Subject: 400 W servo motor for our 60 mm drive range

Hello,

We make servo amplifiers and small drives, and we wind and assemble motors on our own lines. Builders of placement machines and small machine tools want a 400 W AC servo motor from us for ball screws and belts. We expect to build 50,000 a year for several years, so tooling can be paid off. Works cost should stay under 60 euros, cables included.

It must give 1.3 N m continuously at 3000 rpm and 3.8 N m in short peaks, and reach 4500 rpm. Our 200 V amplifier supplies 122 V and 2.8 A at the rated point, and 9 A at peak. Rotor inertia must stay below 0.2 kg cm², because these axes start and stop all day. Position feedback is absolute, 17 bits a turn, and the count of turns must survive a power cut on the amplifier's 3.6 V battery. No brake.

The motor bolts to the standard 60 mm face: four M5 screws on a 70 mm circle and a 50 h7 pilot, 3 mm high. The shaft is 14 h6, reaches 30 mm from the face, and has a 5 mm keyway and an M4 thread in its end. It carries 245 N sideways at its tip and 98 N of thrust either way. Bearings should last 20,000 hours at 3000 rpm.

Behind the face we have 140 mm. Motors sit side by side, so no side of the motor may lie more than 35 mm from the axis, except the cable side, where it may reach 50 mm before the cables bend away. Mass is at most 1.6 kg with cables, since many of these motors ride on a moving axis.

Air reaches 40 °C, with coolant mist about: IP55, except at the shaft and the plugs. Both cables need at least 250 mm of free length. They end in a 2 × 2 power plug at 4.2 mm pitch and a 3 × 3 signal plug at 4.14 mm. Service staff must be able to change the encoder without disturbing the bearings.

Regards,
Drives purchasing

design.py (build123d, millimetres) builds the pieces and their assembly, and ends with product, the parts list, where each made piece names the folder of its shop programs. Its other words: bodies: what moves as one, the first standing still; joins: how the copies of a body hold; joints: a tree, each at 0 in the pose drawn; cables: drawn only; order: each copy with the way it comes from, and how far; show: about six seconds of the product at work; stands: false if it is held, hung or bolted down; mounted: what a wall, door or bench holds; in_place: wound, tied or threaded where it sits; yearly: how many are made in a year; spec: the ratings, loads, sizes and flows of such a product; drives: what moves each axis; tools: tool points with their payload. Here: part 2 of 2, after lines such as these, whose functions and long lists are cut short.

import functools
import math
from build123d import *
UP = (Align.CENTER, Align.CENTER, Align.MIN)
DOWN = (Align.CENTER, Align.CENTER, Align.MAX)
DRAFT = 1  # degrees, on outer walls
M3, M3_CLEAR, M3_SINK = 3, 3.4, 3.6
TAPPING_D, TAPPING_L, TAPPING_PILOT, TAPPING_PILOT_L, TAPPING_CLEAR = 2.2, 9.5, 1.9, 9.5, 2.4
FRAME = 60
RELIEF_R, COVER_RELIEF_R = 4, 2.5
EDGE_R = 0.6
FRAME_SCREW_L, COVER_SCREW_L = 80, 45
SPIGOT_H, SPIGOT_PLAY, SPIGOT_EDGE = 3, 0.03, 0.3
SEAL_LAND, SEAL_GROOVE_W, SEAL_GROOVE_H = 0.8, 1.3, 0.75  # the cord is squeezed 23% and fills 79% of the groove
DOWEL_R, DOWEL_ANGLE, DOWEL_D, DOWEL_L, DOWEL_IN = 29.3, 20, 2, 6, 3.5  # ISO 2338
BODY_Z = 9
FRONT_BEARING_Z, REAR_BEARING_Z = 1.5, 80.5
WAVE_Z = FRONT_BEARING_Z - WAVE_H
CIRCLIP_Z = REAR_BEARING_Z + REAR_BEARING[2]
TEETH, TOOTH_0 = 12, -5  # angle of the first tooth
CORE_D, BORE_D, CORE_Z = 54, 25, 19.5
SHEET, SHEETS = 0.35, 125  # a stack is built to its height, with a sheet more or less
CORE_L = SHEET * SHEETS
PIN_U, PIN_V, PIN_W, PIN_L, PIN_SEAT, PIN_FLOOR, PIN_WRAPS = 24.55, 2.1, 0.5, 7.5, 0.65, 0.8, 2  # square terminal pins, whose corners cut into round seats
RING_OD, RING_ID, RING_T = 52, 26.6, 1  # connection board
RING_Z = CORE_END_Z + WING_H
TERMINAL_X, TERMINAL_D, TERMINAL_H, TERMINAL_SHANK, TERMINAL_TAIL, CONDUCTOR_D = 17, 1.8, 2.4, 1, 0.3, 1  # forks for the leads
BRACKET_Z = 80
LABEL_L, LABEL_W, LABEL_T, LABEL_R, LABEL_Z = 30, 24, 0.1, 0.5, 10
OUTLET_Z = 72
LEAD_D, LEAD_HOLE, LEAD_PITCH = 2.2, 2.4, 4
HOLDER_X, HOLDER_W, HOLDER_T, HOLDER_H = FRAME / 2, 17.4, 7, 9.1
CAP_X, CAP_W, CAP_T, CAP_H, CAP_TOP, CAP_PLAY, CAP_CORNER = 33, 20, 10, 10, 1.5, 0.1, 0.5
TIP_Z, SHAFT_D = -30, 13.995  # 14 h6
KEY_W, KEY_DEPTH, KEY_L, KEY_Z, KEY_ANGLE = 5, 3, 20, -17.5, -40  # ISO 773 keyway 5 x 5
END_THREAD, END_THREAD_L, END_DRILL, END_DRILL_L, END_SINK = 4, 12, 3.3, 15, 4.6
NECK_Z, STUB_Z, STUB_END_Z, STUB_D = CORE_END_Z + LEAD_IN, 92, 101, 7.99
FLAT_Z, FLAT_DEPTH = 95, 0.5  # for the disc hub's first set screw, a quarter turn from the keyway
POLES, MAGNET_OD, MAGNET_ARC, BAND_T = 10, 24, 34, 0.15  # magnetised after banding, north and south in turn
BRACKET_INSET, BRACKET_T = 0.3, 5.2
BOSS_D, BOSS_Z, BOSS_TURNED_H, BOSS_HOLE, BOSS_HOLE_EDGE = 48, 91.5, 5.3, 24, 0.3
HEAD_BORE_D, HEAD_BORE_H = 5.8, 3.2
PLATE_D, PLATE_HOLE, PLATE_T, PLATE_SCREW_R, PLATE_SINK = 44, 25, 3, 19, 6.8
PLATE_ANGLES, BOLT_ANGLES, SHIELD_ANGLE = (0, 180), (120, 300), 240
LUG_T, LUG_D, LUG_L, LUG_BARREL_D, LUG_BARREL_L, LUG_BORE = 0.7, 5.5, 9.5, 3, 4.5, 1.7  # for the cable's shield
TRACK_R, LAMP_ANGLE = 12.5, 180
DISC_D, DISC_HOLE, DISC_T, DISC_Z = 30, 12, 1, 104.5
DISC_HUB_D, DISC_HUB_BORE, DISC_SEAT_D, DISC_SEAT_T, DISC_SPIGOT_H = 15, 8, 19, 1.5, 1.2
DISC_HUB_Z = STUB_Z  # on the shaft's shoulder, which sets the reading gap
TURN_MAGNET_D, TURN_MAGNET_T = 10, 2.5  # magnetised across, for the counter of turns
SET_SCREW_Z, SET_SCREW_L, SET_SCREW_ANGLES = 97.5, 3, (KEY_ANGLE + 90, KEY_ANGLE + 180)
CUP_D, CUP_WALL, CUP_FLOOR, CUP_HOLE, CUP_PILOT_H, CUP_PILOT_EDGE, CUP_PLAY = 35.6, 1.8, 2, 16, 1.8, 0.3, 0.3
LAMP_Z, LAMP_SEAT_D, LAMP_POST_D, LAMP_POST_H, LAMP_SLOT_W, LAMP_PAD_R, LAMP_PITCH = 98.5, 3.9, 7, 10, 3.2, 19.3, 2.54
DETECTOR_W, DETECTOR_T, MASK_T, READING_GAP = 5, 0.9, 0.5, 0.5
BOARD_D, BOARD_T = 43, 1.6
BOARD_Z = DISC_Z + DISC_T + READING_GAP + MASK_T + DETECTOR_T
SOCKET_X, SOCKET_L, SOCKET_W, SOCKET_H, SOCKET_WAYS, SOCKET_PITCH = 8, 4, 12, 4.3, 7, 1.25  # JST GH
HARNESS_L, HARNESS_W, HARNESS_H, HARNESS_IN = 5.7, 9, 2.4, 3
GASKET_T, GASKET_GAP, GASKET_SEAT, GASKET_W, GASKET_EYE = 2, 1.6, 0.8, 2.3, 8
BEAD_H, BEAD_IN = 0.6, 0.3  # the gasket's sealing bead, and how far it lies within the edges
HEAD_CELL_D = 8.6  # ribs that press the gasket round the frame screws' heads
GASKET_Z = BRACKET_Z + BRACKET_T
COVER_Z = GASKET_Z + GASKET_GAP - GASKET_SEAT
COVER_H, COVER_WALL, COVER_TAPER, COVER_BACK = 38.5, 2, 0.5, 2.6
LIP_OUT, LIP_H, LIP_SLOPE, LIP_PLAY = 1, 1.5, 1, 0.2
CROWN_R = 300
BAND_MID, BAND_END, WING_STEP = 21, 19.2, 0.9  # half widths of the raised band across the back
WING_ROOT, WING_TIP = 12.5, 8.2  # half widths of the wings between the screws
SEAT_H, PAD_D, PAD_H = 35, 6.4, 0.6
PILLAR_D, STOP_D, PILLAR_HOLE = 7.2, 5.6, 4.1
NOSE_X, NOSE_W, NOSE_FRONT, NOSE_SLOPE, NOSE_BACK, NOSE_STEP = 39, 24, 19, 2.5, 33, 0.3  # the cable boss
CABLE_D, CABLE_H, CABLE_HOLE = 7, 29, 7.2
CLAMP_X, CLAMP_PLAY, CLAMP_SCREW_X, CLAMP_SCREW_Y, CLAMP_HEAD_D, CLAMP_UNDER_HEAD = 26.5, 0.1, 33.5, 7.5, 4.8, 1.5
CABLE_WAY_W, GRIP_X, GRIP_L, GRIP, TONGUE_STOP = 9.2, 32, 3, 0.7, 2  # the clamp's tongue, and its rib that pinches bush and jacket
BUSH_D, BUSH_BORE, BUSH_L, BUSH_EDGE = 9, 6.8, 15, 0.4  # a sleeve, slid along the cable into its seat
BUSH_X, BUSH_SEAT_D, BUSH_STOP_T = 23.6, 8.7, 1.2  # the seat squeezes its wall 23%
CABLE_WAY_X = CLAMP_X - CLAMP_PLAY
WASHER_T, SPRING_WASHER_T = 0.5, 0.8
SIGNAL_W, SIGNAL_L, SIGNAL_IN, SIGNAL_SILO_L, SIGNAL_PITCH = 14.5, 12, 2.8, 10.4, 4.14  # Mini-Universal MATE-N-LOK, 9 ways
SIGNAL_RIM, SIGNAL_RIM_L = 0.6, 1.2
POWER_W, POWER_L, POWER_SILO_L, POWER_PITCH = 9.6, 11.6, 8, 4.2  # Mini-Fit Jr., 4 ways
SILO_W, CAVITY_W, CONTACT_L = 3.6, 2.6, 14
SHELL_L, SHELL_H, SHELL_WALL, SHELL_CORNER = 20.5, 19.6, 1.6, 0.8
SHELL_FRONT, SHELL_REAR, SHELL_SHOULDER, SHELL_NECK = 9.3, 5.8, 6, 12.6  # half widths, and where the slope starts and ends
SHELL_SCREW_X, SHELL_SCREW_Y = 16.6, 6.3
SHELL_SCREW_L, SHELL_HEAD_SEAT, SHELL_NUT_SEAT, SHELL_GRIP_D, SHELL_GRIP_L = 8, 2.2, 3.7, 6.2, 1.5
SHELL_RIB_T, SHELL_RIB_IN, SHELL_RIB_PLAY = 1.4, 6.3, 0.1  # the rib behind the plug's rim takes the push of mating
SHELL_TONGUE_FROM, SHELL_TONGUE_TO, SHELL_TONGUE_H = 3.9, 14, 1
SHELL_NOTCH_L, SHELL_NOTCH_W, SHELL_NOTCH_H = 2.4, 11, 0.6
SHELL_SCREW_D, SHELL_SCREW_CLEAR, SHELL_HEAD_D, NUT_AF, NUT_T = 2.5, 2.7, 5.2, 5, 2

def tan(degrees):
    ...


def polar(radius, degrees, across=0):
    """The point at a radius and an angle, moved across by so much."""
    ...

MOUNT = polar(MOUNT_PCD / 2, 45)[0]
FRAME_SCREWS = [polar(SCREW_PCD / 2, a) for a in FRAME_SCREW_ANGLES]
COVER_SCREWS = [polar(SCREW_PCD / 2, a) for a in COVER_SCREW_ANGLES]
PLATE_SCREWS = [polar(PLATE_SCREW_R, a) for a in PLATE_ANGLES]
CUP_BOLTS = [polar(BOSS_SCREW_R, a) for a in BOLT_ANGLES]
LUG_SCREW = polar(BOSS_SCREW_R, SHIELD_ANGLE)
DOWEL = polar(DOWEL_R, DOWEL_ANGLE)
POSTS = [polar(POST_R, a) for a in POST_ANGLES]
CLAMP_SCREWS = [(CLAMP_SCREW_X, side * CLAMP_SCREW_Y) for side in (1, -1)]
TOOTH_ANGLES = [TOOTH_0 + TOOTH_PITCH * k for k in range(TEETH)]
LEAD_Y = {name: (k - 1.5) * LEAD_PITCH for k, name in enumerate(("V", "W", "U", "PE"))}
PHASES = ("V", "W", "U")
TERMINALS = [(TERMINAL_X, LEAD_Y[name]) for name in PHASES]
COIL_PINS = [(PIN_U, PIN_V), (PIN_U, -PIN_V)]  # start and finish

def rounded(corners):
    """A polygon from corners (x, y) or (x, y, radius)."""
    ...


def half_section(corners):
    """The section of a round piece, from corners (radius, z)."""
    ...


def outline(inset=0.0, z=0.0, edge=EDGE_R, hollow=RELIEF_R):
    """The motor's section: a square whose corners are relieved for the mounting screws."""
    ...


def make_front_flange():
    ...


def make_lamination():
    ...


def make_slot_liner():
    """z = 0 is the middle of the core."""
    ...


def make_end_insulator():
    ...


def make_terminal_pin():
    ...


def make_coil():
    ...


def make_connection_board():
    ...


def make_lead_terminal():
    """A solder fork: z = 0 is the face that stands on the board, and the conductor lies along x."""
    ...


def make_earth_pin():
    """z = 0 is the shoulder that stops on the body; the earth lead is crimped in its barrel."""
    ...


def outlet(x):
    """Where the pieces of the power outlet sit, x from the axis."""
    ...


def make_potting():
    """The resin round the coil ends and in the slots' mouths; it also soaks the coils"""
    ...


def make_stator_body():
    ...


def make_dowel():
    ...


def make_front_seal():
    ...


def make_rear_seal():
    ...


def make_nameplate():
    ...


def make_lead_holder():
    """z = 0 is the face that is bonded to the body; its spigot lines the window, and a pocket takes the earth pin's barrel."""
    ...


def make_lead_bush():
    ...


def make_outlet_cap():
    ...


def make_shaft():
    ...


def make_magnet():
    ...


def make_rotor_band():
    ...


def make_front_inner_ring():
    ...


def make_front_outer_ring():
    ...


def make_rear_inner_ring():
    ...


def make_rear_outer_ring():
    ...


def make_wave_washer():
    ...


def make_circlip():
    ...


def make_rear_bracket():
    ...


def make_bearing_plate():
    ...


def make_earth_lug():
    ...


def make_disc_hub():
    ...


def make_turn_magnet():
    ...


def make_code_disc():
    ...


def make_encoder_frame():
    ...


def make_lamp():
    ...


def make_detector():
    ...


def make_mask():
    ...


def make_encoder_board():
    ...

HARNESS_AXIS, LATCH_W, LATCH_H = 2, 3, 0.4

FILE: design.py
def make_harness_socket():
    """Its mouth is at x = 0 and looks toward +x; the window in its roof takes the plug's catch."""
    with BuildPart() as socket:
        Box(SOCKET_L, SOCKET_W, SOCKET_H, align=(Align.MAX, Align.CENTER, Align.MIN))
        with Locations((0, 0, HARNESS_AXIS)):
            Box(2 * HARNESS_IN, HARNESS_W + 0.1, HARNESS_H + 0.1, mode=Mode.SUBTRACT)
        with Locations((-1, 0, HARNESS_AXIS)):
            Box(1.6, LATCH_W + 0.2, SOCKET_H, align=(Align.MAX, Align.CENTER, Align.MIN), mode=Mode.SUBTRACT)
    return socket.part


def make_harness_plug():
    with BuildPart() as plug:
        with Locations((-HARNESS_IN, 0)):
            Box(HARNESS_L, HARNESS_W, HARNESS_H, align=(Align.MIN, Align.CENTER, Align.CENTER))
        extrude(Plane.XZ * rounded([(-2.5, HARNESS_H / 2), (-1.05, HARNESS_H / 2), (-1.05, HARNESS_H / 2 + LATCH_H)]), amount=LATCH_W / 2, both=True)
        with Locations(Plane.YZ.offset(HARNESS_L - HARNESS_IN)), GridLocations(SOCKET_PITCH, 0, SOCKET_WAYS, 1):
            Hole(0.48, 2)
    return plug.part


# Encoder cover


def gasket_outline(inset):
    rim, room = outline(BRACKET_INSET + inset), outline(BRACKET_INSET + GASKET_W - inset)
    with BuildSketch() as band:
        add(rim)
        add(room, mode=Mode.SUBTRACT)
        with Locations(*COVER_SCREWS):
            Circle(GASKET_EYE / 2 - inset)
            Circle(STOP_D / 2 + 0.05 + inset / 2, mode=Mode.SUBTRACT)
        with Locations(*FRAME_SCREWS):
            Circle(HEAD_CELL_D / 2 - inset)
        add(rim, mode=Mode.INTERSECT)
    return band.sketch


def make_gasket():
    with BuildPart() as gasket:
        extrude(gasket_outline(0), amount=GASKET_T - BEAD_H)
        extrude(gasket_outline(BEAD_IN), amount=GASKET_T)
    return gasket.part


def crown(drop=0.0):
    """The side view of all that lies under the cover's crowned back, lowered by drop."""
    with BuildSketch(Plane.XZ) as side:
        with Locations((0, COVER_H - CROWN_R)):
            Circle(CROWN_R - drop)
        Rectangle(2 * FRAME, 2 * FRAME, mode=Mode.INTERSECT)
    return side.sketch


def cover_room(inset, z):
    """The cover's inside, between the screw pillars and the ribs."""
    wall = outline(COVER_WALL + inset, hollow=COVER_RELIEF_R)
    with BuildSketch(Plane.XY.offset(z)) as room:
        add(wall)
        with Locations(*COVER_SCREWS):
            Circle(PILLAR_D / 2 + inset, mode=Mode.SUBTRACT)
        with Locations(*FRAME_SCREWS):
            Circle(HEAD_CELL_D / 2 + inset, mode=Mode.SUBTRACT)
    return room.sketch


def head_cell(inset, z):
    """The corner of the room that a rib shuts off over the first frame screw."""
    wall = outline(COVER_WALL + inset, hollow=COVER_RELIEF_R)
    with BuildSketch(Plane.XY.offset(z)) as cell:
        with Locations(FRAME_SCREWS[0]):
            Circle(HEAD_BORE_D / 2 - inset)
        add(wall, mode=Mode.INTERSECT)
    return cell.sketch


def screw_corners(grow, z):
    """The four places where the back is lowered for the screws."""
    flank = (WING_ROOT - WING_TIP) / (FRAME / 2 - BAND_MID)
    corner = rounded([(WING_ROOT - grow, BAND_MID - 0.3 - grow, 2 + grow), (FRAME, BAND_END - 3 - grow), (FRAME, MOUNT + 10), (WING_ROOT - grow - flank * (MOUNT + 10 - BAND_MID), MOUNT + 10)])
    with BuildSketch(Plane.XY.offset(z)) as corners:
        add(corner)
        mirror(about=Plane.XZ)
        mirror(about=Plane.YZ)
    return corners.sketch


def waisted(waist, ends, z0, z1, middle):
    """The section of a hole that two tapered pins form, meeting at middle."""
    return half_section([(0, z0), (ends, z0), (waist, middle), (ends, z1), (0, z1)])


def cable_way():
    """The flanks of a U for the bush, which is open to the back."""
    half = CABLE_WAY_W / 2
    with BuildSketch(Plane.YZ.offset(CABLE_WAY_X)) as way:
        with Locations((0, CABLE_H)):
            Polygon((-half, 0), (half, 0), (half + 0.2, 12), (-half - 0.2, 12), align=None)
    return way.sketch


def bush_seat():
    """The bottom of the U, the closed seat at its end with a lead-in."""
    mouth, seat, hole, inside, outside = CABLE_WAY_W / 2, BUSH_SEAT_D / 2, CABLE_HOLE / 2, BUSH_X - 2 * BUSH_STOP_T, NOSE_X + 1
    with BuildPart() as room:
        revolve(rounded([(inside, 0), (inside, hole), (BUSH_X, hole), (BUSH_X, seat), (CABLE_WAY_X - 0.8, seat), (CABLE_WAY_X, mouth), (outside, mouth + (outside - CABLE_WAY_X) * tan(DRAFT / 2)), (outside, 0)]), Axis.X)
    return Pos(0, 0, CABLE_H) * Rot(90, 0, 0) * room.part


@functools.cache
def cover_hollow():
    with BuildPart() as hollow:
        loft([head_cell(0, 0), head_cell(COVER_TAPER, COVER_H)], ruled=True)
        mirror(about=Plane.XZ)
        mirror(about=Plane.YZ)
        loft([cover_room(0, 0), cover_room(COVER_TAPER, COVER_H)], ruled=True)
        extrude(crown(COVER_BACK), amount=FRAME, both=True, mode=Mode.INTERSECT)
        extrude(screw_corners(COVER_WALL, SEAT_H - COVER_WALL), amount=COVER_H, mode=Mode.SUBTRACT)
        # walls under the clamp's seat and round the bush's seat
        for x, wide, floor in ((CABLE_WAY_X - COVER_WALL, NOSE_W, NOSE_BACK), (BUSH_X - BUSH_STOP_T, CABLE_WAY_W, CABLE_H - CABLE_WAY_W / 2)):
            with BuildSketch(Plane.XY.offset(floor - COVER_WALL)), Locations((x, 0)):
                Rectangle(NOSE_W, wide + 2 * COVER_WALL, align=(Align.MIN, Align.CENTER))
            extrude(amount=COVER_H, taper=-DRAFT, mode=Mode.SUBTRACT)
    return hollow.part


def make_encoder_cover():
    root = FRAME / 2 - 1
    with BuildPart() as cover:
        loft([outline(0, 0, 1, COVER_RELIEF_R), outline(COVER_TAPER, COVER_H, 1, COVER_RELIEF_R)], ruled=True)
        extrude(crown(), amount=FRAME, both=True, mode=Mode.INTERSECT)
        fillet(cover.faces().sort_by(Axis.Z)[-1].edges(), EDGE_R)
        # the wings lie a step under the band across the back
        with BuildSketch(Plane.XY.offset(SEAT_H)):
            Rectangle(2 * FRAME, 2 * FRAME)
            with BuildLine():
                sides = [ThreePointArc((-FRAME / 2, s * BAND_END), (0, s * BAND_MID), (FRAME / 2, s * BAND_END)) for s in (1, -1)]
                Line(sides[0] @ 0, sides[1] @ 0)
                Line(sides[0] @ 1, sides[1] @ 1)
            make_face(mode=Mode.SUBTRACT)
        wings = extrude(amount=COVER_H, mode=Mode.PRIVATE) - extrude(crown(WING_STEP), amount=FRAME, both=True, mode=Mode.PRIVATE)
        add(wings, mode=Mode.SUBTRACT)
        extrude(screw_corners(0, SEAT_H), amount=COVER_H, mode=Mode.SUBTRACT)
        with Locations(*[(x, y, SEAT_H) for x, y in COVER_SCREWS]):
            Cylinder(PAD_D / 2, PAD_H, align=UP)
        # the lip, which reaches over the gasket and the bracket's edge
        loft([outline(inset, z, 1.2, COVER_RELIEF_R) for inset, z in ((-LIP_OUT, -LIP_H), (0.05 - LIP_OUT, LIP_H - 0.5), (0.3, LIP_H + LIP_SLOPE))], ruled=True)
        extrude(outline(BRACKET_INSET - LIP_PLAY, GASKET_SEAT), amount=-LIP_H - GASKET_SEAT, mode=Mode.SUBTRACT)
        # the cable boss
        sections = [Plane.YZ.offset(x) * rounded([(-w, z, 1), (w, z, 1), (w, NOSE_BACK), (-w, NOSE_BACK)]) for x, w, z in ((root, NOSE_W / 2 + 0.6, NOSE_FRONT), (NOSE_X, NOSE_W / 2, NOSE_FRONT + NOSE_SLOPE))]
        nose = loft(sections, ruled=True, mode=Mode.PRIVATE)
        add(nose.fillet(0.7, nose.edges().group_by(Axis.X)[-1].filter_by_position(Axis.Z, 0, NOSE_BACK - 1)))
        with Locations((NOSE_X - NOSE_STEP, 0, CABLE_H)):
            Box(1, 2 * NOSE_W, COVER_H, align=(Align.MIN, Align.CENTER, Align.MIN), mode=Mode.SUBTRACT)
        extrude(Plane.XY.offset(NOSE_BACK) * clamp_outline(CLAMP_PLAY, FRAME), amount=COVER_H, taper=-DRAFT, mode=Mode.SUBTRACT)
        add(cover_hollow(), mode=Mode.SUBTRACT)
        extrude(cable_way(), amount=NOSE_X, mode=Mode.SUBTRACT)
        add(bush_seat(), mode=Mode.SUBTRACT)
        with Locations(*[(x, y, NOSE_BACK) for x, y in CLAMP_SCREWS]):
            Cone(TAPPING_PILOT / 2 - 0.05, TAPPING_PILOT / 2 + 0.05, TAPPING_PILOT_L, align=DOWN, mode=Mode.SUBTRACT)
        # stops that limit the gasket's squeeze, and the screw holes through them
        with Locations(*[(x, y, GASKET_SEAT) for x, y in COVER_SCREWS]):
            Cylinder(STOP_D / 2, GASKET_GAP, align=DOWN)
        screw_hole = revolve(waisted(M3_CLEAR / 2, PILLAR_HOLE / 2 - 0.15, GASKET_SEAT - GASKET_GAP, SEAT_H + PAD_H, SEAT_H / 2), mode=Mode.PRIVATE)
        with Locations(*COVER_SCREWS):
            add(screw_hole, mode=Mode.SUBTRACT)
    return cover.part


def clamp_outline(play, top):
    half = NOSE_W / 2 + play
    return rounded([(CLAMP_X - play, -half, 0.6), (top, -half, 0.6), (top, half, 0.6), (CLAMP_X - play, half, 0.6)])


def make_cable_clamp():
    """z = 0 is the face that bears on the cable boss; its tongue fills the U, and its rib pinches the bush on the jacket."""
    top, axis = NOSE_X - NOSE_STEP, CABLE_H - NOSE_BACK
    with BuildPart() as clamp:
        extrude(clamp_outline(0, top), amount=COVER_H - NOSE_BACK, taper=DRAFT)
        extrude(Pos(0, 0, -NOSE_BACK) * crown(), amount=FRAME, both=True, mode=Mode.INTERSECT)
        with BuildSketch(), Locations((CLAMP_X + CLAMP_PLAY, 0)):
            Rectangle(top - CLAMP_X - 2 * CLAMP_PLAY, CABLE_WAY_W - CLAMP_PLAY, align=(Align.MIN, Align.CENTER))
        extrude(amount=-axis - TONGUE_STOP, dir=(0, 0, -1), taper=DRAFT)
        for start, end, drop in ((CABLE_WAY_X, GRIP_X, 0), (GRIP_X, GRIP_X + GRIP_L, GRIP), (GRIP_X + GRIP_L, NOSE_X, 0)):
            with Locations(Plane.YZ.offset(start)), Locations((0, axis - drop)):
                Cylinder(BUSH_D / 2, end - start, align=UP, mode=Mode.SUBTRACT)
        with Locations(*[(x, y, CLAMP_UNDER_HEAD) for x, y in CLAMP_SCREWS]):
            Cylinder(CLAMP_HEAD_D / 2, COVER_H, align=UP, mode=Mode.SUBTRACT)
            Hole(TAPPING_CLEAR / 2, CLAMP_UNDER_HEAD)
    return clamp.part


def make_cable_bush():
    with BuildPart() as bush:
        Cylinder(BUSH_D / 2, BUSH_L, align=UP)
        chamfer(bush.edges().filter_by(GeomType.CIRCLE), BUSH_EDGE)
        Hole(BUSH_BORE / 2)
    return bush.part


# Plugs


def cavities(pitch, ways):
    """(y, z) of a square plug's cavities, row by row."""
    return [((i - (ways - 1) / 2) * pitch, ((ways - 1) / 2 - j) * pitch) for j in range(ways) for i in range(ways)]


def plug_block(wide, length, rear, silo_l, pitch, ways):
    """A plug's housing from x = -length to rear, with a silo before each cavity."""
    with BuildPart() as block:
        with BuildSketch(Plane.YZ.offset(rear)):
            RectangleRounded(wide, wide, 0.3)
        extrude(amount=-length - rear)
        with BuildSketch(Plane.YZ.offset(-length)) as silos:
            with Locations(*cavities(pitch, ways)):
                Rectangle(SILO_W, SILO_W)
            chamfer(silos.vertices().filter_by(lambda v: v.Y < -pitch / 2 and abs(v.X) < pitch), 0.7)  # the key
        extrude(amount=-silo_l)
        with BuildSketch(Plane.YZ.offset(rear)), Locations(*cavities(pitch, ways)):
            Rectangle(CAVITY_W, CAVITY_W)
        extrude(amount=-length - rear - silo_l, mode=Mode.SUBTRACT)
    return block.part


def latch_profile(face, nose, pivot, tail):
    """The side view of a rocking latch on the face: a hook at nose, a web at pivot and a thumb pad at tail."""
    under, top = face + 1.3, face + 2.4
    return rounded([(nose, under + 0.4), (nose + 0.8, under - 0.8), (nose + 1.6, under - 0.8), (nose + 1.6, under), (pivot, under), (pivot, face - 0.2), (pivot + 1.2, face - 0.2), (pivot + 1.2, under),
                    (tail, under), (tail, top + 0.6), (tail - 1.4, top + 0.6), (tail - 1.8, top), (nose, top)])


def make_encoder_plug():
    with BuildPart() as plug:
        add(plug_block(SIGNAL_W, SIGNAL_L, SIGNAL_IN, SIGNAL_SILO_L, SIGNAL_PITCH, 3))
        with BuildSketch(Plane.YZ.offset(SIGNAL_IN)):
            Rectangle(SIGNAL_W + 2 * SIGNAL_RIM, SIGNAL_W + 2 * SIGNAL_RIM)
            Rectangle(SIGNAL_W - 0.4, SIGNAL_W - 0.4, mode=Mode.SUBTRACT)
        extrude(amount=-SIGNAL_RIM_L)
        extrude(latch_profile(SIGNAL_W / 2, -SIGNAL_L - 5.5, 1 - SIGNAL_L, -3), amount=2, both=True)
    return plug.part


def make_power_plug():
    with BuildPart() as plug:
        add(plug_block(POWER_W, POWER_L, 0, POWER_SILO_L, POWER_PITCH, 2))
        with BuildSketch(Plane.YZ):
            Rectangle(POWER_W + 1.6, POWER_W)
            Rectangle(POWER_W - 0.4, POWER_W, mode=Mode.SUBTRACT)
        extrude(amount=-1.2)
        extrude(Plane.XZ * latch_profile(POWER_W / 2, -POWER_L - 5.5, -POWER_L, -3.5), amount=1.8, both=True)
        with Locations((-POWER_L / 2 - 2.5, 0, POWER_W / 2)), GridLocations(0, 5.4, 1, 2):
            Box(5.5, 0.9, 2, align=UP)  # guards beside the latch
    return plug.part


def make_contact():
    """A crimp socket: its barrel's mouth is at x = 0."""
    with BuildPart() as contact:
        Box(CONTACT_L, CAVITY_W, CAVITY_W, align=(Align.MAX, Align.CENTER, Align.CENTER))
        with Locations(Plane.YZ):
            Hole(LEAD_D / 2 + 0.03, 4)
        with Locations((-CONTACT_L, 0)):
            Box(12, 1.4, 1.4, mode=Mode.SUBTRACT)
    return contact.part


def shell_side(wall):
    """The side view of a half shell, less a wall."""
    bend = wall * 0.25
    return Plane.XZ * rounded([(-1, -SHELL_H), (SHELL_L + 1, -SHELL_H), (SHELL_L + 1, SHELL_REAR - wall), (SHELL_NECK - bend, SHELL_REAR - wall, 2), (SHELL_SHOULDER - bend, SHELL_FRONT - wall, 1), (-1, SHELL_FRONT - wall)])


def make_plug_shell():
    """One of two like halves, which meet at z = 0."""
    tongue, mouth = SHELL_TONGUE_TO - SHELL_TONGUE_FROM, SIGNAL_W / 2 + 0.1
    with BuildPart() as shell:
        with BuildSketch(), Locations((SHELL_L / 2, 0)):
            RectangleRounded(SHELL_L, SHELL_H, SHELL_CORNER)
        extrude(amount=SHELL_FRONT, taper=DRAFT / 2)
        extrude(shell_side(0), amount=SHELL_H, both=True, mode=Mode.INTERSECT)
        fillet([e for e in shell.edges() if e.bounding_box().min.Z > 1 and (abs(e.center().Y) > SHELL_H / 2 - 0.6 or abs(e.center().X - SHELL_L / 2) > SHELL_L / 2 - 0.6)], 0.5)
        with BuildSketch(), Locations((SHELL_WALL, 0)):
            Rectangle(SHELL_NECK - SHELL_WALL, SHELL_H - 2 * SHELL_WALL, align=(Align.MIN, Align.CENTER))
        room = extrude(amount=SHELL_FRONT, taper=DRAFT / 2, mode=Mode.PRIVATE) & extrude(shell_side(SHELL_FRONT - SIGNAL_W / 2 - SIGNAL_RIM - 0.05), amount=SHELL_H, both=True, mode=Mode.PRIVATE)
        add(room, mode=Mode.SUBTRACT)
        with BuildSketch(Plane.YZ.offset(SIGNAL_IN + SHELL_RIB_PLAY)):
            Rectangle(SHELL_H - SHELL_WALL, SHELL_FRONT - SHELL_WALL / 2, align=UP[1:])
            Trapezoid(2 * SHELL_RIB_IN + 0.1, SHELL_RIB_IN, 90 - DRAFT / 2, align=UP[1:], mode=Mode.SUBTRACT)
        extrude(amount=SHELL_RIB_T)
        with BuildSketch(Plane.YZ):
            Trapezoid(2 * mouth + 0.1, mouth, 90 - DRAFT / 2, align=UP[1:])
        extrude(amount=SHELL_WALL + 0.5, mode=Mode.SUBTRACT)
        # the cable's groove, with a rib between the screws
        rib = (SHELL_SCREW_X - SHELL_GRIP_L / 2, SHELL_SCREW_X + SHELL_GRIP_L / 2)
        groove = [(SHELL_NECK - 1, 0), (SHELL_NECK - 1, CABLE_D / 2), (rib[0], CABLE_D / 2), (rib[0], SHELL_GRIP_D / 2), (rib[1], SHELL_GRIP_D / 2), (rib[1], CABLE_D / 2), (SHELL_L + 1, CABLE_D / 2), (SHELL_L + 1, 0)]
        revolve(rounded(groove), Axis.X, mode=Mode.SUBTRACT)
        with Locations((SHELL_TONGUE_FROM + tongue / 2, SHELL_WALL / 2 - SHELL_H / 2)):
            Box(tongue - 0.2, SHELL_WALL, SHELL_TONGUE_H - 0.1, align=DOWN)
        with Locations((SHELL_TONGUE_FROM + tongue / 2, SHELL_H / 2 - SHELL_WALL / 2)):
            Box(tongue, 2 * SHELL_WALL, SHELL_TONGUE_H, align=UP, mode=Mode.SUBTRACT)
        with Locations((0, 0, SHELL_FRONT)):
            Box(2 * SHELL_NOTCH_L, SHELL_NOTCH_W, 2 * SHELL_NOTCH_H, mode=Mode.SUBTRACT)
        with Locations((SHELL_SCREW_X, -SHELL_SCREW_Y, SHELL_HEAD_SEAT)):
            Cone(SHELL_HEAD_D / 2, SHELL_HEAD_D / 2 + 0.1, SHELL_REAR, align=UP, mode=Mode.SUBTRACT)
        with BuildSketch(Plane.XY.offset(SHELL_NUT_SEAT)):
            with Locations((SHELL_SCREW_X, SHELL_SCREW_Y)):
                RegularPolygon(NUT_AF / 2 + 0.05, 6, major_radius=False)
        extrude(amount=SHELL_REAR, mode=Mode.SUBTRACT)
        with Locations((SHELL_SCREW_X, 0)), GridLocations(0, 2 * SHELL_SCREW_Y, 1, 2):
            Hole(SHELL_SCREW_CLEAR / 2)
    return shell.part


# Screws, nuts and washers


def pan_screw(d, length, head_d, head_h, point=0.0):
    """A pan head with a cross recess; a tapping screw ends in a point."""
    tip = [(0.2, -length), (d / 2, point - length)] if point else [(0.38 * d, -length), (d / 2, 0.12 * d - length)]
    with BuildPart() as screw:
        revolve(half_section([(0, -length), *tip, (d / 2, 0), (head_d / 2, 0), (head_d / 2, head_h, 0.55 * head_h), (0, head_h)]))
        recess = Plane.XZ * rounded([(-0.3 * head_d, head_h), (-0.1 * head_d, 0.3 * head_h), (0.1 * head_d, 0.3 * head_h), (0.3 * head_d, head_h)])
        for angle in (0, 90):
            extrude(Rot(0, 0, angle) * recess, amount=0.11 * d, both=True, mode=Mode.SUBTRACT)
    return screw.part


def socket_screw(corners, top, key, depth):
    with BuildPart() as screw:
        revolve(half_section(corners))
        with BuildSketch(Plane.XY.offset(top)):
            RegularPolygon(key / 2, 6, major_radius=False)
        extrude(amount=-depth, mode=Mode.SUBTRACT)
    return screw.part


def m3_tip(length):
    return [(0, -length), (1.15, -length), (M3 / 2, 0.35 - length)]


def cap_screw(length):
    return socket_screw([*m3_tip(length), (M3 / 2, 0), (2.75, 0), (2.75, 2.7), (2.5, 3), (0, 3)], 3, 2.5, 1.65)


def make_frame_screw():
    return cap_screw(FRAME_SCREW_L)


def make_encoder_bolt():
    return cap_screw(8)


def make_plate_screw():
    return socket_screw([*m3_tip(14), (M3 / 2, -1.86), (3.36, 0), (0, 0)], 0, 2, 1.3)


def make_set_screw():
    return socket_screw([*m3_tip(SET_SCREW_L), (M3 / 2, 0), (0, 0)], 0, 1.5, 1.2)


def make_cover_screw():
    return pan_screw(M3, COVER_SCREW_L, 5.6, 2.4)


def make_earth_screw():
    return pan_screw(M3, 6, 5.6, 2.4)


def make_board_screw():
    return pan_screw(TAPPING_D, TAPPING_L, 4.2, 1.8, point=1.8)


def make_clamp_screw():
    return make_board_screw()


def make_shell_screw():
    return pan_screw(SHELL_SCREW_D, SHELL_SCREW_L, 5, 2.1)

def make_shell_nut():
    with BuildPart() as nut:
        with BuildSketch():
            RegularPolygon(NUT_AF / 2, 6, major_radius=False)
        extrude(amount=NUT_T)
        revolve(half_section([(SHELL_SCREW_D / 2, 0), (NUT_AF / 2, 0), (NUT_AF / 2 + 1, 0.8), (NUT_AF / 2 + 1, NUT_T - 0.8), (NUT_AF / 2, NUT_T), (SHELL_SCREW_D / 2, NUT_T)]), mode=Mode.INTERSECT)
    return nut.part


def make_plain_washer():
    with BuildPart() as washer:
        Cylinder(3.5, WASHER_T, align=UP)
        Hole(1.6)
    return washer.part


def make_spring_washer():
    with BuildPart() as washer:
        Cylinder(3.1, SPRING_WASHER_T, align=UP)
        Hole(1.6)
        with Locations(Location((3.1, 0, SPRING_WASHER_T / 2), (30, 0, 0))):
            Box(4, 0.25, 4 * SPRING_WASHER_T, mode=Mode.SUBTRACT)
    return washer.part


AXIS_HEIGHT = FRAME / 2 + LIP_OUT
MOTOR = Plane((0, 0, AXIS_HEIGHT), x_dir=(0, 1, 0), z_dir=(-1, 0, 0)).location
SIGNAL_PLUG = Pos(-53.1, -90.2, 13.2) * Rot(0, 0, 46) * Rot(0, 6, 0) * Rot(-16, 0, 0)
POWER_PLUG = Pos(-66.6, -83, 6.8) * Rot(0, 0, 27) * Rot(0, -6, 0) * Rot(-10, 0, 0)
SHELL = SIGNAL_PLUG * Rot(90, 0, 0)
SIGNAL_WAYS = dict(zip(("MR", "MRR", "BAT", "MD", "MDR", None, "P5", "LG", "SD"), cavities(SIGNAL_PITCH, 3)))
POWER_WAYS = dict(zip(("PE", "W", "V", "U"), cavities(POWER_PITCH, 2)))
HARNESS_WAYS = ("P5", "LG", "BAT", "MR", "MRR", "MD", "MDR")
CONTACT_SUNK = 3  # behind the plug's rear face
HARNESS_Z = BOARD_Z + BOARD_T + HARNESS_AXIS
CABLE_Z = COVER_Z + CABLE_H
LUG_TURN = SHIELD_ANGLE + 80


def at(z, x=0.0, y=0.0, turn=0.0):
    """A place in the motor, z behind the mounting face."""
    return MOTOR * Pos(x, y, z) * Rot(0, 0, turn)


def way(place, point, heading):
    """A point on a cable's way, and the cable's heading there."""
    spot = (place * Pos(*point)).position
    ahead = ((place * Pos(*point) * Pos(*heading)).position - spot).normalized()
    return ["stator", [round(v, 2) for v in spot], [round(v, 3) for v in ahead]]


def run(points, side=0.0, rise=0.0, place=Location()):
    """The way through all but the first and last of some points, moved sideways and up within a sheath."""
    ways = []
    for before, here, after in zip(*(map(Vector, points[k:]) for k in range(3))):
        heading = (here - before).normalized() + (after - here).normalized()
        ways.append(way(place * Plane(here, x_dir=Vector(0, 0, 1).cross(heading), z_dir=heading).location, (side, rise, 0), (0, 0, 1)))
    return ways


SIGNAL_RUN = [(-114, 45, 31), (-105, 53, 31), (-85, 62.5, 30), (-66.5, 64, 29), (-47.5, 63, 27), (-19.5, 59.5, 23), (3, 52, 17), (19, 39, 12),
              (25, 22.5, 7), (22.5, 7, 4), (11, -17, 3.5), (-0.5, -34, 5.5), (-15.5, -53, 10), (-26, -63.5, 10.6), (-37, -73.5, 11)]
POWER_RUN = [(-70, 50, 33), (-53, 54.5, 28), (-35.5, 59.5, 19.5), (-13.5, 62.5, 13.5), (6, 60, 8.5), (24.5, 47.5, 4.5), (36, 32, 3.5), (41, 17, 3.5), (40.5, 0.5, 3.5),
             (35, -13.5, 3.5), (20, -32.5, 3.5), (5.5, -44, 3.5), (-14, -55, 3.5), (-32, -61.5, 3.5), (-46, -68, 3.5), (-60, -77, 5)]
# Slack under the cover, which lets it be lifted until a hand reaches the harness plug; x, y and height in the cover
CORE_LOOP = [(12, -0.5, 25), (18, 7, 26.5), (13, 15, 28.5), (2, 16, 30), (-10, 9, 30.5), (-12, -3, 30.5), (-3, -11, 30.5), (8, -7, 30), (16, -1.5, 29), (25, 0, 29)]
DRAIN_LOOP = [(2, -26, 6), (7.5, -24, 14), (8, -20, 26), (3, -12, 33), (-5, -2, 33.5), (-3, 7, 33.5), (6, 8, 33), (15, 2, 31.7), (25, 0, 31)]
SLEEVE_D, CORE_WIRE_D, LAMP_WIRE_D = 7, 0.9, 0.6
LEAD_LAY = {"V": (-1.15, 1.15), "W": (1.15, 1.15), "U": (-1.15, -1.15), "PE": (1.15, -1.15)}  # side and rise in the sleeve
LEAD_COLOURS = {"U": "red plastic", "V": "white plastic", "W": "black plastic", "PE": "green plastic"}


def power_lead(name):
    start = TERMINAL_X + TERMINAL_D / 2 if name in PHASES else HOLDER_X + 1.5
    inside = [way(MOTOR, (x, LEAD_Y[name], OUTLET_Z), (1, 0, 0)) for x in (start, CAP_X + CAP_H)]
    plug = [way(POWER_PLUG, (x, *POWER_WAYS[name]), (-1, 0, 0)) for x in (2, -CONTACT_SUNK - 3.5)]
    return {"d": LEAD_D, "finish": LEAD_COLOURS[name], "through": inside + run(POWER_RUN, *LEAD_LAY[name]) + plug}


def jacket(side=0.0, rise=0.0):
    """The encoder cable's way, from inside the cover into the plug's shell."""
    cover = [way(MOTOR, (x, -rise, CABLE_Z + side), (1, 0, 0)) for x in (BUSH_X - BUSH_STOP_T - 1, NOSE_X)]
    shell = [way(SIGNAL_PLUG, (x, -side, rise), (-1, 0, 0)) for x in (SHELL_L, SHELL_NECK)]
    return cover + run(SIGNAL_RUN, side, rise) + shell


def signal_core(k, name):
    y, (rise, side) = (k - (SOCKET_WAYS - 1) / 2) * SOCKET_PITCH, polar(1.5, 360 / SOCKET_WAYS * (k + 0.5))
    harness = [way(MOTOR, (SOCKET_X + HARNESS_L - HARNESS_IN + x, y, HARNESS_Z), (1, 0, 0)) for x in (-1.9, 0.5)]
    plug = [way(SIGNAL_PLUG, (SIGNAL_IN + x, *SIGNAL_WAYS[name]), (-1, 0, 0)) for x in (0, -CONTACT_SUNK - 3.5)]
    return {"d": CORE_WIRE_D, "finish": "grey plastic", "through": harness + run(CORE_LOOP, -rise, side, at(COVER_Z)) + jacket(side, rise) + plug}


def shield_drain():
    lug = [way(at(BOSS_Z, *LUG_SCREW, LUG_TURN), (x, 0, LUG_BARREL_D / 2), (1, 0, 0)) for x in (LUG_L - 3, LUG_L + 0.5)]
    plug = [way(SIGNAL_PLUG, (SIGNAL_IN + x, *SIGNAL_WAYS["SD"]), (-1, 0, 0)) for x in (0, -CONTACT_SUNK - 3.5)]
    return {"d": CORE_WIRE_D, "finish": "green plastic", "through": lug + run(DRAIN_LOOP, place=at(COVER_Z)) + jacket(2.5, 0) + plug}


def lamp_wire(side):
    place, y = at(0, turn=LAMP_ANGLE), side * LAMP_PITCH / 2
    points = [((TRACK_R + 0.25, y * 0.95, LAMP_Z - 3), (1, 0, 0)), ((LAMP_PAD_R - 2.5, y * 0.95, LAMP_Z - 3), (1, 0, 0)), ((LAMP_PAD_R, y, LAMP_Z - 0.5), (0, 0, 1)), ((LAMP_PAD_R, y, BOARD_Z + BOARD_T), (0, 0, 1))]
    return {"d": LAMP_WIRE_D, "finish": "black plastic" if side > 0 else "red plastic", "through": [way(place, *p) for p in points]}


if __name__ == "__main__":
    lamination, insulator, liner, coil, pin = make_lamination(), make_end_insulator(), make_slot_liner(), make_coil(), make_terminal_pin()
    terminal, dowel, magnet, set_screw, contact, shell = make_lead_terminal(), make_dowel(), make_magnet(), make_set_screw(), make_contact(), make_plug_shell()
    frame_screw, plate_screw, bolt = make_frame_screw(), make_plate_screw(), make_encoder_bolt()
    board_screw, cover_screw, clamp_screw = make_board_screw(), make_cover_screw(), make_clamp_screw()
    washer, spring_washer, shell_screw, shell_nut = make_plain_washer(), make_spring_washer(), make_shell_screw(), make_shell_nut()
    pad_z, track, halves = COVER_Z + SEAT_H + PAD_H, polar(TRACK_R, LAMP_ANGLE), (SHELL, SHELL * Rot(180, 0, 0))
    teeth, sides, seal = [at(CORE_Z + CORE_L / 2, turn=a) for a in TOOTH_ANGLES], (Rot(180, 0, 0), Rot(0, 0, 0)), SPIGOT_H - SEAL_LAND - SEAL_GROOVE_W / 2
    assembly = Compound(children=[
        at(0) * make_front_flange(),  # Front flange-1
        at(BODY_Z) * make_stator_body(),  # Stator body-1
        at(BODY_Z + seal) * make_front_seal(),  # Front seal-1
        at(BRACKET_Z - seal) * make_rear_seal(),  # Rear seal-1
        *[at(z, *DOWEL) * dowel for z in (BODY_Z + DOWEL_IN - DOWEL_L, BRACKET_Z - DOWEL_IN)],  # Dowel
        at(LABEL_Z + LABEL_L / 2, 0, -FRAME / 2) * Rot(90, 0, 90) * make_nameplate(),  # Nameplate-1
        *[tooth * Pos(0, 0, SHEET * k - CORE_L / 2) * lamination for tooth in teeth for k in range(SHEETS)],  # Lamination
        *[tooth * side * Pos(0, 0, CORE_L / 2) * insulator for tooth in teeth for side in sides],  # End insulator
        *[tooth * side * liner for tooth in teeth for side in sides],  # Slot liner
        *[tooth * Pos(u, v, CORE_L / 2 + PIN_FLOOR) * pin for tooth in teeth for u, v in COIL_PINS],  # Terminal pin
        *[tooth * coil for tooth in teeth],  # Coil
        at(RING_Z) * make_connection_board(),  # Connection board-1
        *[at(RING_Z + RING_T, x, y) * terminal for x, y in TERMINALS],  # Lead terminal
        at(0) * make_potting(),  # Potting-1
        MOTOR * outlet(HOLDER_X) * Pos(LEAD_Y["PE"], 0) * make_earth_pin(),  # Earth pin-1
        MOTOR * outlet(HOLDER_X) * make_lead_holder(),  # Lead holder-1
        MOTOR * outlet(HOLDER_X + HOLDER_H) * make_lead_bush(),  # Lead bush-1
        MOTOR * outlet(CAP_X) * make_outlet_cap(),  # Outlet cap-1
        at(0, turn=KEY_ANGLE) * make_shaft(),  # Shaft-1
        *[at(CORE_Z, turn=360 / POLES * k) * magnet for k in range(POLES)],  # Magnet
        at(CORE_Z) * make_rotor_band(),  # Rotor band-1
        at(WAVE_Z) * make_wave_washer(),  # Wave washer-1
        at(FRONT_BEARING_Z) * make_front_inner_ring(),  # Front inner ring-1
        at(FRONT_BEARING_Z) * make_front_outer_ring(),  # Front outer ring-1
        at(REAR_BEARING_Z) * make_rear_inner_ring(),  # Rear inner ring-1
        at(REAR_BEARING_Z) * make_rear_outer_ring(),  # Rear outer ring-1
        at(CIRCLIP_Z) * make_circlip(),  # Circlip-1
        at(BRACKET_Z) * make_rear_bracket(),  # Rear bracket-1
        at(REAR_BEARING_Z - PLATE_T) * make_bearing_plate(),  # Bearing plate-1
        *[at(BOSS_Z, x, y) * plate_screw for x, y in PLATE_SCREWS],  # Plate screw
        *[at(BRACKET_Z + BRACKET_T - HEAD_BORE_H, x, y) * frame_screw for x, y in FRAME_SCREWS],  # Frame screw
        at(BOSS_Z, *LUG_SCREW, LUG_TURN) * make_earth_lug(),  # Earth lug-1
        at(BOSS_Z + LUG_T + SPRING_WASHER_T, *LUG_SCREW) * make_earth_screw(),  # Earth screw-1
        at(BOSS_Z) * make_encoder_frame(),  # Encoder frame-1
        *[at(BOSS_Z + CUP_FLOOR, x, y) * bolt for x, y in CUP_BOLTS],  # Encoder bolt
        at(LAMP_Z, *track, LAMP_ANGLE + 90) * make_lamp(),  # Lamp-1
        at(DISC_HUB_Z) * make_disc_hub(),  # Disc hub-1
        at(DISC_Z) * make_code_disc(),  # Code disc-1
        at(DISC_Z + DISC_SPIGOT_H - TURN_MAGNET_T) * make_turn_magnet(),  # Turn magnet-1
        *[at(SET_SCREW_Z, *polar(STUB_D / 2 - flat + SET_SCREW_L, a), a) * Rot(0, 90, 0) * set_screw for a, flat in zip(SET_SCREW_ANGLES, (FLAT_DEPTH, 0))],  # Set screw
        at(BOARD_Z) * make_encoder_board(),  # Encoder board-1
        at(BOARD_Z, *track) * make_detector(),  # Detector-1
        at(BOARD_Z - DETECTOR_T, *track) * make_mask(),  # Mask-1
        *[at(BOARD_Z + BOARD_T, x, y) * board_screw for x, y in POSTS],  # Board screw
        at(BOARD_Z + BOARD_T, SOCKET_X) * make_harness_socket(),  # Harness socket-1
        at(HARNESS_Z, SOCKET_X) * make_harness_plug(),  # Harness plug-1
        at(GASKET_Z) * make_gasket(),  # Gasket-1
        at(COVER_Z) * make_encoder_cover(),  # Encoder cover-1
        *[at(pad_z, x, y) * washer for x, y in COVER_SCREWS],  # Plain washer
        *[at(z, x, y) * spring_washer for z, places in ((pad_z + WASHER_T, COVER_SCREWS), (BOSS_Z + LUG_T, [LUG_SCREW])) for x, y in places],  # Spring washer
        *[at(pad_z + WASHER_T + SPRING_WASHER_T, x, y) * cover_screw for x, y in COVER_SCREWS],  # Cover screw
        at(CABLE_Z, BUSH_X) * Rot(0, 90, 0) * make_cable_bush(),  # Cable bush-1
        at(COVER_Z + NOSE_BACK) * make_cable_clamp(),  # Cable clamp-1
        *[at(COVER_Z + NOSE_BACK + CLAMP_UNDER_HEAD, x, y) * clamp_screw for x, y in CLAMP_SCREWS],  # Clamp screw
        POWER_PLUG * make_power_plug(),  # Power plug-1
        SIGNAL_PLUG * make_encoder_plug(),  # Encoder plug-1
        *[POWER_PLUG * Pos(-CONTACT_SUNK, y, z) * contact for y, z in POWER_WAYS.values()],  # Power contact
        *[SIGNAL_PLUG * Pos(SIGNAL_IN - CONTACT_SUNK, y, z) * contact for name, (y, z) in SIGNAL_WAYS.items() if name],  # Signal contact
        *[half * shell for half in halves],  # Plug shell
        *[half * Pos(SHELL_SCREW_X, -SHELL_SCREW_Y, SHELL_HEAD_SEAT) * shell_screw for half in halves[::-1]],  # Shell screw
        *[half * Pos(SHELL_SCREW_X, SHELL_SCREW_Y, SHELL_NUT_SEAT) * shell_nut for half in halves],  # Shell nut
    ])


def copies(name, count):
    return [f"{name}-{k + 1}" for k in range(count)]


def by_tooth(name, count):
    names = copies(name, TEETH * count)
    return [names[count * k : count * (k + 1)] for k in range(TEETH)]


def put(names, heading, travel):
    return {"put": names if isinstance(names, list) else [names], "from": [round(v, 4) for v in heading], "travel": travel}


def made(material, finish, folder, **more):
    return {"folder": folder, "material": material, "finish": finish, **more}


def bought(name, material, finish, grams, **more):
    return {"bought": name, "material": material, "finish": finish, "grams": grams, **more}


def m3_thread(length, threaded):
    return [{"male": True, "d": M3, "pitch": 0.5, "from": [0, 0, threaded - length], "to": [0, 0, -length]}]


FRONT, REAR, OUT = (1, 0, 0), (-1, 0, 0), (0, 1, 0)
SHELL_OUT = way(SHELL, (0, 0, 0), (0, 0, 1))[2]
SHELL_IN = [-v for v in SHELL_OUT]
STACKS, INSULATORS, LINERS, PINS = by_tooth("Lamination", SHEETS), by_tooth("End insulator", 2), by_tooth("Slot liner", 2), by_tooth("Terminal pin", 2)
COILS, FORKS = copies("Coil", TEETH), copies("Lead terminal", len(PHASES))
MAGNETS, SET_SCREWS = copies("Magnet", POLES), copies("Set screw", 2)
POWER_PLUG_NAME = "Mini-Fit Jr. plug, 4 ways, with crimp contacts, 600 V 9 A"
SIGNAL_PLUG_NAME = "Mini-Universal MATE-N-LOK plug, 9 ways, with crimp contacts"


def wound_tooth(k):
    """A segment is stacked, insulated, and wound in the open; then the liners' flaps are folded shut"""
    return {"group": f"tooth {k + 1}", "steps": [
        {"put": STACKS[k][:1]},
        *[put(sheet, REAR, 5) for sheet in STACKS[k][1:]],
        put(INSULATORS[k][0], FRONT, 10),
        put(INSULATORS[k][1], REAR, 10),
        put(PINS[k], REAR, 10),
        put(LINERS[k], FRONT, 60),
        {"put": [COILS[k]], "in_place": "wound"},
    ]}


product = {
    "name": "AC servo motor, 400 W, 60 mm flange",
    "yearly": 50000,
    "pieces": {
        "Front flange": made("aluminium A380", "aluminium", "front_flange"),
        "Stator body": made("aluminium 6063-T6", "#23272d paint", "stator_body"),
        "Front seal": {"bought": "ORING 51x1"},
        "Rear seal": {"bought": "ORING 52x1"},
        "Dowel": {"bought": "ISO2338 2x6"},
        "Nameplate": made("PET", "white plastic", "nameplate"),
        "Lamination": made("electrical steel M270-35A", "steel", "lamination"),
        "Slot liner": made("PET", "white plastic", "slot_liner"),
        "End insulator": made("PBT-GF30 V0", "#d8d2c0 plastic", "end_insulator"),
        "Terminal pin": bought("square winding pin 0.5 x 7.5, pointed, tinned phosphor bronze", "phosphor bronze", "tin", 0.016),
        "Coil": bought("enamelled copper winding wire 0.56, grade 2, class 180: 6.6 m, wound on its tooth in 58 turns, 0.46 ohm", "copper", "copper", 14.9, flexible=True),
        "Connection board": made("FR4", "green plastic", "connection_board"),
        "Lead terminal": bought("solder fork terminal 1.8 x 2.4, shank 1, tinned brass", "brass C360", "tin", 0.04),
        "Potting": bought("potting resin, epoxy filled with alumina, 1.2 W/mK, class 155", "epoxy", "black plastic", 41),
        "Earth pin": bought("press-in crimp pin, 2.08 over the knurl, for 0.75 mm2, tinned brass", "brass C360", "tin", 0.26),
        "Lead holder": made("PBT-GF30 V0", "#23272d plastic", "lead_holder"),
        "Lead bush": made("rubber NBR", "black rubber", "lead_bush"),
        "Outlet cap": made("PA6", "#23272d plastic", "outlet_cap"),
        "Shaft": made("steel C45", "bright steel", "shaft", threads=[{"male": False, "d": END_THREAD, "pitch": 0.7, "from": [0, 0, TIP_Z], "to": [0, 0, TIP_Z + END_THREAD_L]}]),
        "Magnet": bought("arc magnet NdFeB N48SH, 24 x 18.6 x 43.75, 34 degrees, nickel plated", "neodymium", "nickel", 5.6),
        "Rotor band": bought("glass-fibre banding tape with epoxy, 0.15 thick", "glass fibre", "#c9b56b plastic", 1, flexible=True),
        "Wave washer": bought("wave spring washer for bearing 6003, 34.6 x 29 x 0.4, 3 high, 60 N at 1.7", "spring steel", "bright steel", 0.9, flexible=True),
        "Front inner ring": {"bought": "BEARING 6003"},
        "Front outer ring": {"bought": "BEARING 6003"},
        "Rear inner ring": {"bought": "BEARING 6200"},
        "Rear outer ring": {"bought": "BEARING 6200"},
        "Circlip": bought("shaft circlip DIN 471 10 x 1, groove 9.6 x 1.1", "spring steel", "blackened steel", 0.34, flexible=True),
        "Rear bracket": made("aluminium A380", "#1c1f24 paint", "rear_bracket"),
        "Bearing plate": made("steel DC01", "zinc steel", "bearing_plate"),
        "Plate screw": {"bought": "ISO10642 M3x14"},
        "Frame screw": bought("long socket cap screw M3 x 80, class 12.9, thread 18 long", "alloy steel 42CrMo4", "blackened steel", 4.9, threads=m3_thread(FRAME_SCREW_L, 18)),
        "Earth lug": bought("bare crimp ring terminal M3, 0.5-1.5 mm2", "copper", "tin", 0.4),
        "Earth screw": {"bought": "ISO7045 M3x6"},
        "Encoder frame": made("PPS-GF40", "black plastic", "encoder_frame"),
        "Encoder bolt": {"bought": "ISO4762 M3x8"},
        "Lamp": bought("infrared LED 3 mm, 850 nm, 1.5 V 20 mA, collimated, 110 C", "epoxy", "clear", 0.1),
        "Disc hub": made("aluminium 6061-T6", "aluminium", "disc_hub"),
        "Code disc": bought("encoder code disc, chrome on glass, 30 x 12 x 1, three tracks, 17 bits", "glass", "clear", 1.5),
        "Turn magnet": bought("disc magnet NdFeB N35SH, 10 x 2.5, magnetised across its diameter, nickel plated", "neodymium", "nickel", 1.5),
        "Set screw": {"bought": "ISO4026 M3x3"},
        "Encoder board": made("FR4", "green plastic", "encoder_board"),
        "Detector": bought("photodiode array sensor for three-track code discs, optoQFN32 5 x 5, 5 V, 125 C", "epoxy", "black plastic", 0.07),
        "Mask": bought("encoder reticle, chrome on glass, 5 x 5 x 0.5", "glass", "clear", 0.03),
        "Board screw": {"bought": "TAPPING 2.2x9.5"},
        "Harness socket": bought("JST GH header SM07B-GHS-TB, 7 ways", "PA6", "#e8e2d0 plastic", 0.3),
        "Harness plug": bought("JST GH plug GHR-07V-S with crimp contacts, 7 ways", "PA6", "white plastic", 0.2),
        "Gasket": made("rubber NBR", "black rubber", "gasket"),
        "Encoder cover": made("PBT-GF30", "#23272d plastic", "encoder_cover"),
        "Plain washer": {"bought": "ISO7089 M3"},
        "Spring washer": bought("spring lock washer M3, DIN 127 B, 3.1 x 6.2 x 0.8", "spring steel", "zinc steel", 0.11),
        "Cover screw": bought("long pan head screw M3 x 45, JIS B 1111, cross recess", "cold-heading steel C10C", "nickel", 2.7, threads=m3_thread(COVER_SCREW_L, 25)),
        "Cable bush": made("rubber NBR", "black rubber", "cable_bush"),
        "Cable clamp": made("PBT-GF30", "#23272d plastic", "cable_clamp"),
        "Clamp screw": {"bought": "TAPPING 2.2x9.5"},
        "Power plug": bought(POWER_PLUG_NAME, "PA6", "#efeae4 plastic", 1.4),
        "Power contact": bought(POWER_PLUG_NAME, "brass C260", "tin", 0.15),
        "Encoder plug": bought(SIGNAL_PLUG_NAME, "PA6", "#23272d plastic", 2.8),
        "Signal contact": bought(SIGNAL_PLUG_NAME, "brass C260", "tin", 0.15),
        "Plug shell": made("PA6-GF30", "#23272d plastic", "plug_shell"),
        "Shell screw": {"bought": "ISO7045 M2.5x8", "finish": "blackened steel"},
        "Shell nut": {"bought": "ISO4032 M2.5"},
    },
    "bodies": {
        "stator": ["Front flange-1"],
        "rotor": ["Shaft-1", *MAGNETS, "Rotor band-1", "Front inner ring-1", "Rear inner ring-1", "Circlip-1", "Disc hub-1", "Code disc-1", "Turn magnet-1", *SET_SCREWS],
    },
    "joins": [
        *[[a, b, "weld"] for stack in STACKS for a, b in zip(stack, stack[1:])],  # a laser seam along the back of each stack
        *[[stack[end], "Stator body-1", "glue"] for stack in STACKS for end in (0, -1)],  # every sheet is shrunk in, with retaining compound
        *[[pin, pair[1], "press"] for pins, pair in zip(PINS, INSULATORS) for pin in pins],
        *[[coil, part, "tie"] for coil, pair in zip(COILS, INSULATORS) for part in pair],
        *[[coil, pin, "solder"] for coil, pins in zip(COILS, PINS) for pin in pins],
        *[[part, "Connection board-1", "solder"] for part in sum(PINS, FORKS)],
        *[["Potting-1", part, "glue"] for part in sum(INSULATORS, ["Stator body-1", "Connection board-1"])],
        *[[part, "Stator body-1", "press"] for part in ("Earth pin-1", *copies("Dowel", 2))],
        ["Lead holder-1", "Stator body-1", "glue"],
        ["Nameplate-1", "Stator body-1", "glue"],
        ["Outlet cap-1", "Lead holder-1", "snap"],
        *[[part, "Shaft-1", "glue"] for part in MAGNETS],
        *[["Rotor band-1", part, "glue"] for part in MAGNETS],
        ["Front inner ring-1", "Shaft-1", "press"],
        ["Rear inner ring-1", "Shaft-1", "press"],
        ["Circlip-1", "Shaft-1", "snap"],
        ["Code disc-1", "Disc hub-1", "glue"],
        ["Turn magnet-1", "Disc hub-1", "glue"],
        ["Lamp-1", "Encoder frame-1", "glue"],
        ["Detector-1", "Encoder board-1", "solder"],
        ["Mask-1", "Detector-1", "glue"],
        ["Harness socket-1", "Encoder board-1", "solder"],
        ["Harness plug-1", "Harness socket-1", "snap"],
    ],
    "joints": [{"name": "shaft", "type": "hinge", "on": "stator", "moves": "rotor", "at": [0, 0, AXIS_HEIGHT], "axis": FRONT}],
    # Twelve coils and ten magnets, which pull evenly on the rotor, give 1.3 N m at 2.6 A and 3.8 N m at 9 A when warm; one of each is named
    "drives": [{"joint": "shaft", "by": ["Coil-1", "Magnet-1"], "rated": 1.3, "peak": 3.8, "speed": 4500 * 6, "brake": False}],
    "tools": [{"on": "Shaft-1", "at": [-TIP_Z, 0, AXIS_HEIGHT], "payload_kg": 25}],  # the rated side load of 245 N, taken at the tip
    # Supply rails, all from the amplifier, which limits the current, and whose cabinet holds the breaker, the stop contactor and the dynamic brake:
    #   U, V, W: 122 V three-phase, 2.8 A rated, 9 A peak; power plug, red, white and black leads, lead terminals, connection board, terminal pins, twelve coils in star
    #   PE: green lead, crimped in the earth pin, which is pressed into the body; the core is shrunk into that, and flange and bracket are screwed to its bare faces
    #   P5, LG: 5 V, 0.15 A; encoder plug and cable, harness plug, encoder board; from there the detector, and the lamp by two wires, red to its anode
    #   BAT: 3.6 V, about 10 uA, for the counter of turns alone; MR, MRR and MD, MDR: serial pairs of the board's two transceivers; SD: the shield, to its lug
    "cables": [
        *[power_lead(name) for name in LEAD_Y],
        {"d": SLEEVE_D, "finish": "black fabric", "through": run(POWER_RUN)},
        {"d": CABLE_D, "finish": "black rubber", "through": jacket()},
        *[signal_core(k, name) for k, name in enumerate(HARNESS_WAYS)],
        shield_drain(),
        *[lamp_wire(side) for side in (1, -1)],
    ],
    # Frame screws, plate screws, encoder bolts and set screws go in with thread-locking compound.
    "order": [
        *[wound_tooth(k) for k in range(TEETH)],
        {"group": "ring", "steps": [{"put": ["Connection board-1"]}, put(FORKS, REAR, 10)]},
        {"group": "core", "steps": [{"put": ["@tooth 1"]}, *[put(f"@tooth {k + 1}", REAR, 65) for k in range(1, TEETH)], put("@ring", REAR, 10)]},  # round a mandrel
        {"group": "stator", "steps": [
            {"put": ["Stator body-1"]},  # fully machined, and warmed to 150 C
            put("@core", REAR, 75),
            put("Dowel-1", FRONT, 10),
            put("Dowel-2", REAR, 10),
            put("Earth pin-1", OUT, 10),  # the four leads are threaded through cap, bush and holder first
            put("Lead holder-1", OUT, 15),  # the phase leads are then soldered in their forks, from the open end
            put("Lead bush-1", OUT, 10),
            put("Outlet cap-1", OUT, 15),
            {"put": ["Potting-1"], "in_place": "poured"},  # under vacuum, round a mandrel; nothing is machined after it
        ]},
        {"group": "rotor", "steps": [
            {"put": ["Shaft-1"]},
            *[put(part, way(MOTOR, (0, 0, 0), (*polar(1, 360 / POLES * k + MAGNET_ARC / 2), 0))[2], 10) for k, part in enumerate(MAGNETS)],
            {"put": ["Rotor band-1"], "in_place": "wound"},
            put(["Front inner ring-1", "Front outer ring-1"], FRONT, 50),
        ]},
        {"group": "bracket", "steps": [
            {"put": ["Rear bracket-1"]},
            put(["Rear inner ring-1", "Rear outer ring-1"], FRONT, 20),
            put("Bearing plate-1", FRONT, 10),
            put(copies("Plate screw", 2), REAR, 20),
            put("Rear seal-1", FRONT, 10),
        ]},
        # The hub turns on a spindle under a camera, and the disc's tracks are centred to 0.003 before its glue is cured by light.
        {"group": "disc", "steps": [{"put": ["Disc hub-1"]}, put("Code disc-1", REAR, 10), put("Turn magnet-1", REAR, 10)]},
        # Detector and mask are placed by camera, from the board's two peg holes.
        {"group": "board", "steps": [{"put": ["Encoder board-1"]}, put("Harness socket-1", REAR, 10), put("Detector-1", FRONT, 10), put("Mask-1", FRONT, 10)]},
        # The cable is drawn through bush and cover before its contacts are latched in their plugs.
        {"group": "cover", "steps": [{"put": ["Encoder cover-1"]}, put("Cable bush-1", OUT, 20), put("Cable clamp-1", REAR, 15), put(copies("Clamp screw", 2), REAR, 15)]},
        {"put": ["Front flange-1"]},
        put("Front seal-1", REAR, 10),
        put("Wave washer-1", REAR, 20),
        put("@rotor", REAR, 50),
        put("@stator", REAR, 105),
        put("@bracket", REAR, 35),  # pressed by a sleeve on the bearing's inner ring
        put(copies("Frame screw", 4), REAR, 95),
        put("Circlip-1", REAR, 20),
        put("Gasket-1", REAR, 25),
        put("Earth lug-1", REAR, 20),
        put("Spring washer-5", REAR, 20),
        put("Earth screw-1", REAR, 25),
        put("Encoder frame-1", REAR, 20),
        put(copies("Encoder bolt", 2), REAR, 25),
        put("Lamp-1", REAR, 15),
        put("@disc", REAR, 20),
        *[put(part, way(MOTOR, (0, 0, 0), (*polar(1, a), 0))[2], 30) for part, a in zip(SET_SCREWS, SET_SCREW_ANGLES)],  # the first on the shaft's flat
        put("@board", REAR, 10),
        put(copies("Board screw", len(POSTS)), REAR, 15),
        put("Harness plug-1", OUT, 30),  # a test run then stores the magnets' angle and the disc's remaining error in the board's memory
        put("@cover", REAR, 40),
        put(copies("Plain washer", 4), REAR, 10),
        put(copies("Spring washer", 4), REAR, 10),
        put(copies("Cover screw", 4), REAR, 50),
        put("Nameplate-1", (0, 0, 1), 10),
        put(["Power plug-1", *copies("Power contact", 4)], (0, 0, 1), 20),
        put(["Encoder plug-1", *copies("Signal contact", 8)], (0, 0, 1), 25),
        put("Plug shell-1", SHELL_OUT, 12),
        put("Plug shell-2", SHELL_IN, 10),
        put("Shell nut-1", SHELL_OUT, 8),
        put("Shell nut-2", SHELL_IN, 8),
        put("Shell screw-1", SHELL_IN, 12),
        put("Shell screw-2", SHELL_OUT, 12),
    ],
    "show": [
        {"move": {"shaft": 90}, "seconds": 0.7},
        {"move": {"shaft": 270}, "seconds": 0.8},
        {"move": {"shaft": -90}, "seconds": 1.2},
        {"move": {"shaft": 1080}, "seconds": 2.5, "steady": True},
        {"move": {"shaft": 720}, "seconds": 1},
    ],
    "stands": False,
    "mounted": ["Front flange-1"],
    "spec": {
        "grams": 1450,  # with both cables
        "volts": 122,
        "watts": 400,  # at the shaft
        "ip": 55,  # except at the shaft and the plugs
        "mates": [["Front flange-1", "PCD 70"], ["Shaft-1", "M4"]],
        "loads": [
            {"on": "Shaft-1", "newtons": 245, "way": [0, 0, -1], "at": [-TIP_Z / 2, 0, AXIS_HEIGHT]},
            {"on": "Shaft-1", "newtons": 98, "way": REAR, "at": [-TIP_Z, 0, AXIS_HEIGHT]},
            {"joint": "shaft", "newton_metres": 3.8},
        ],
    },
}
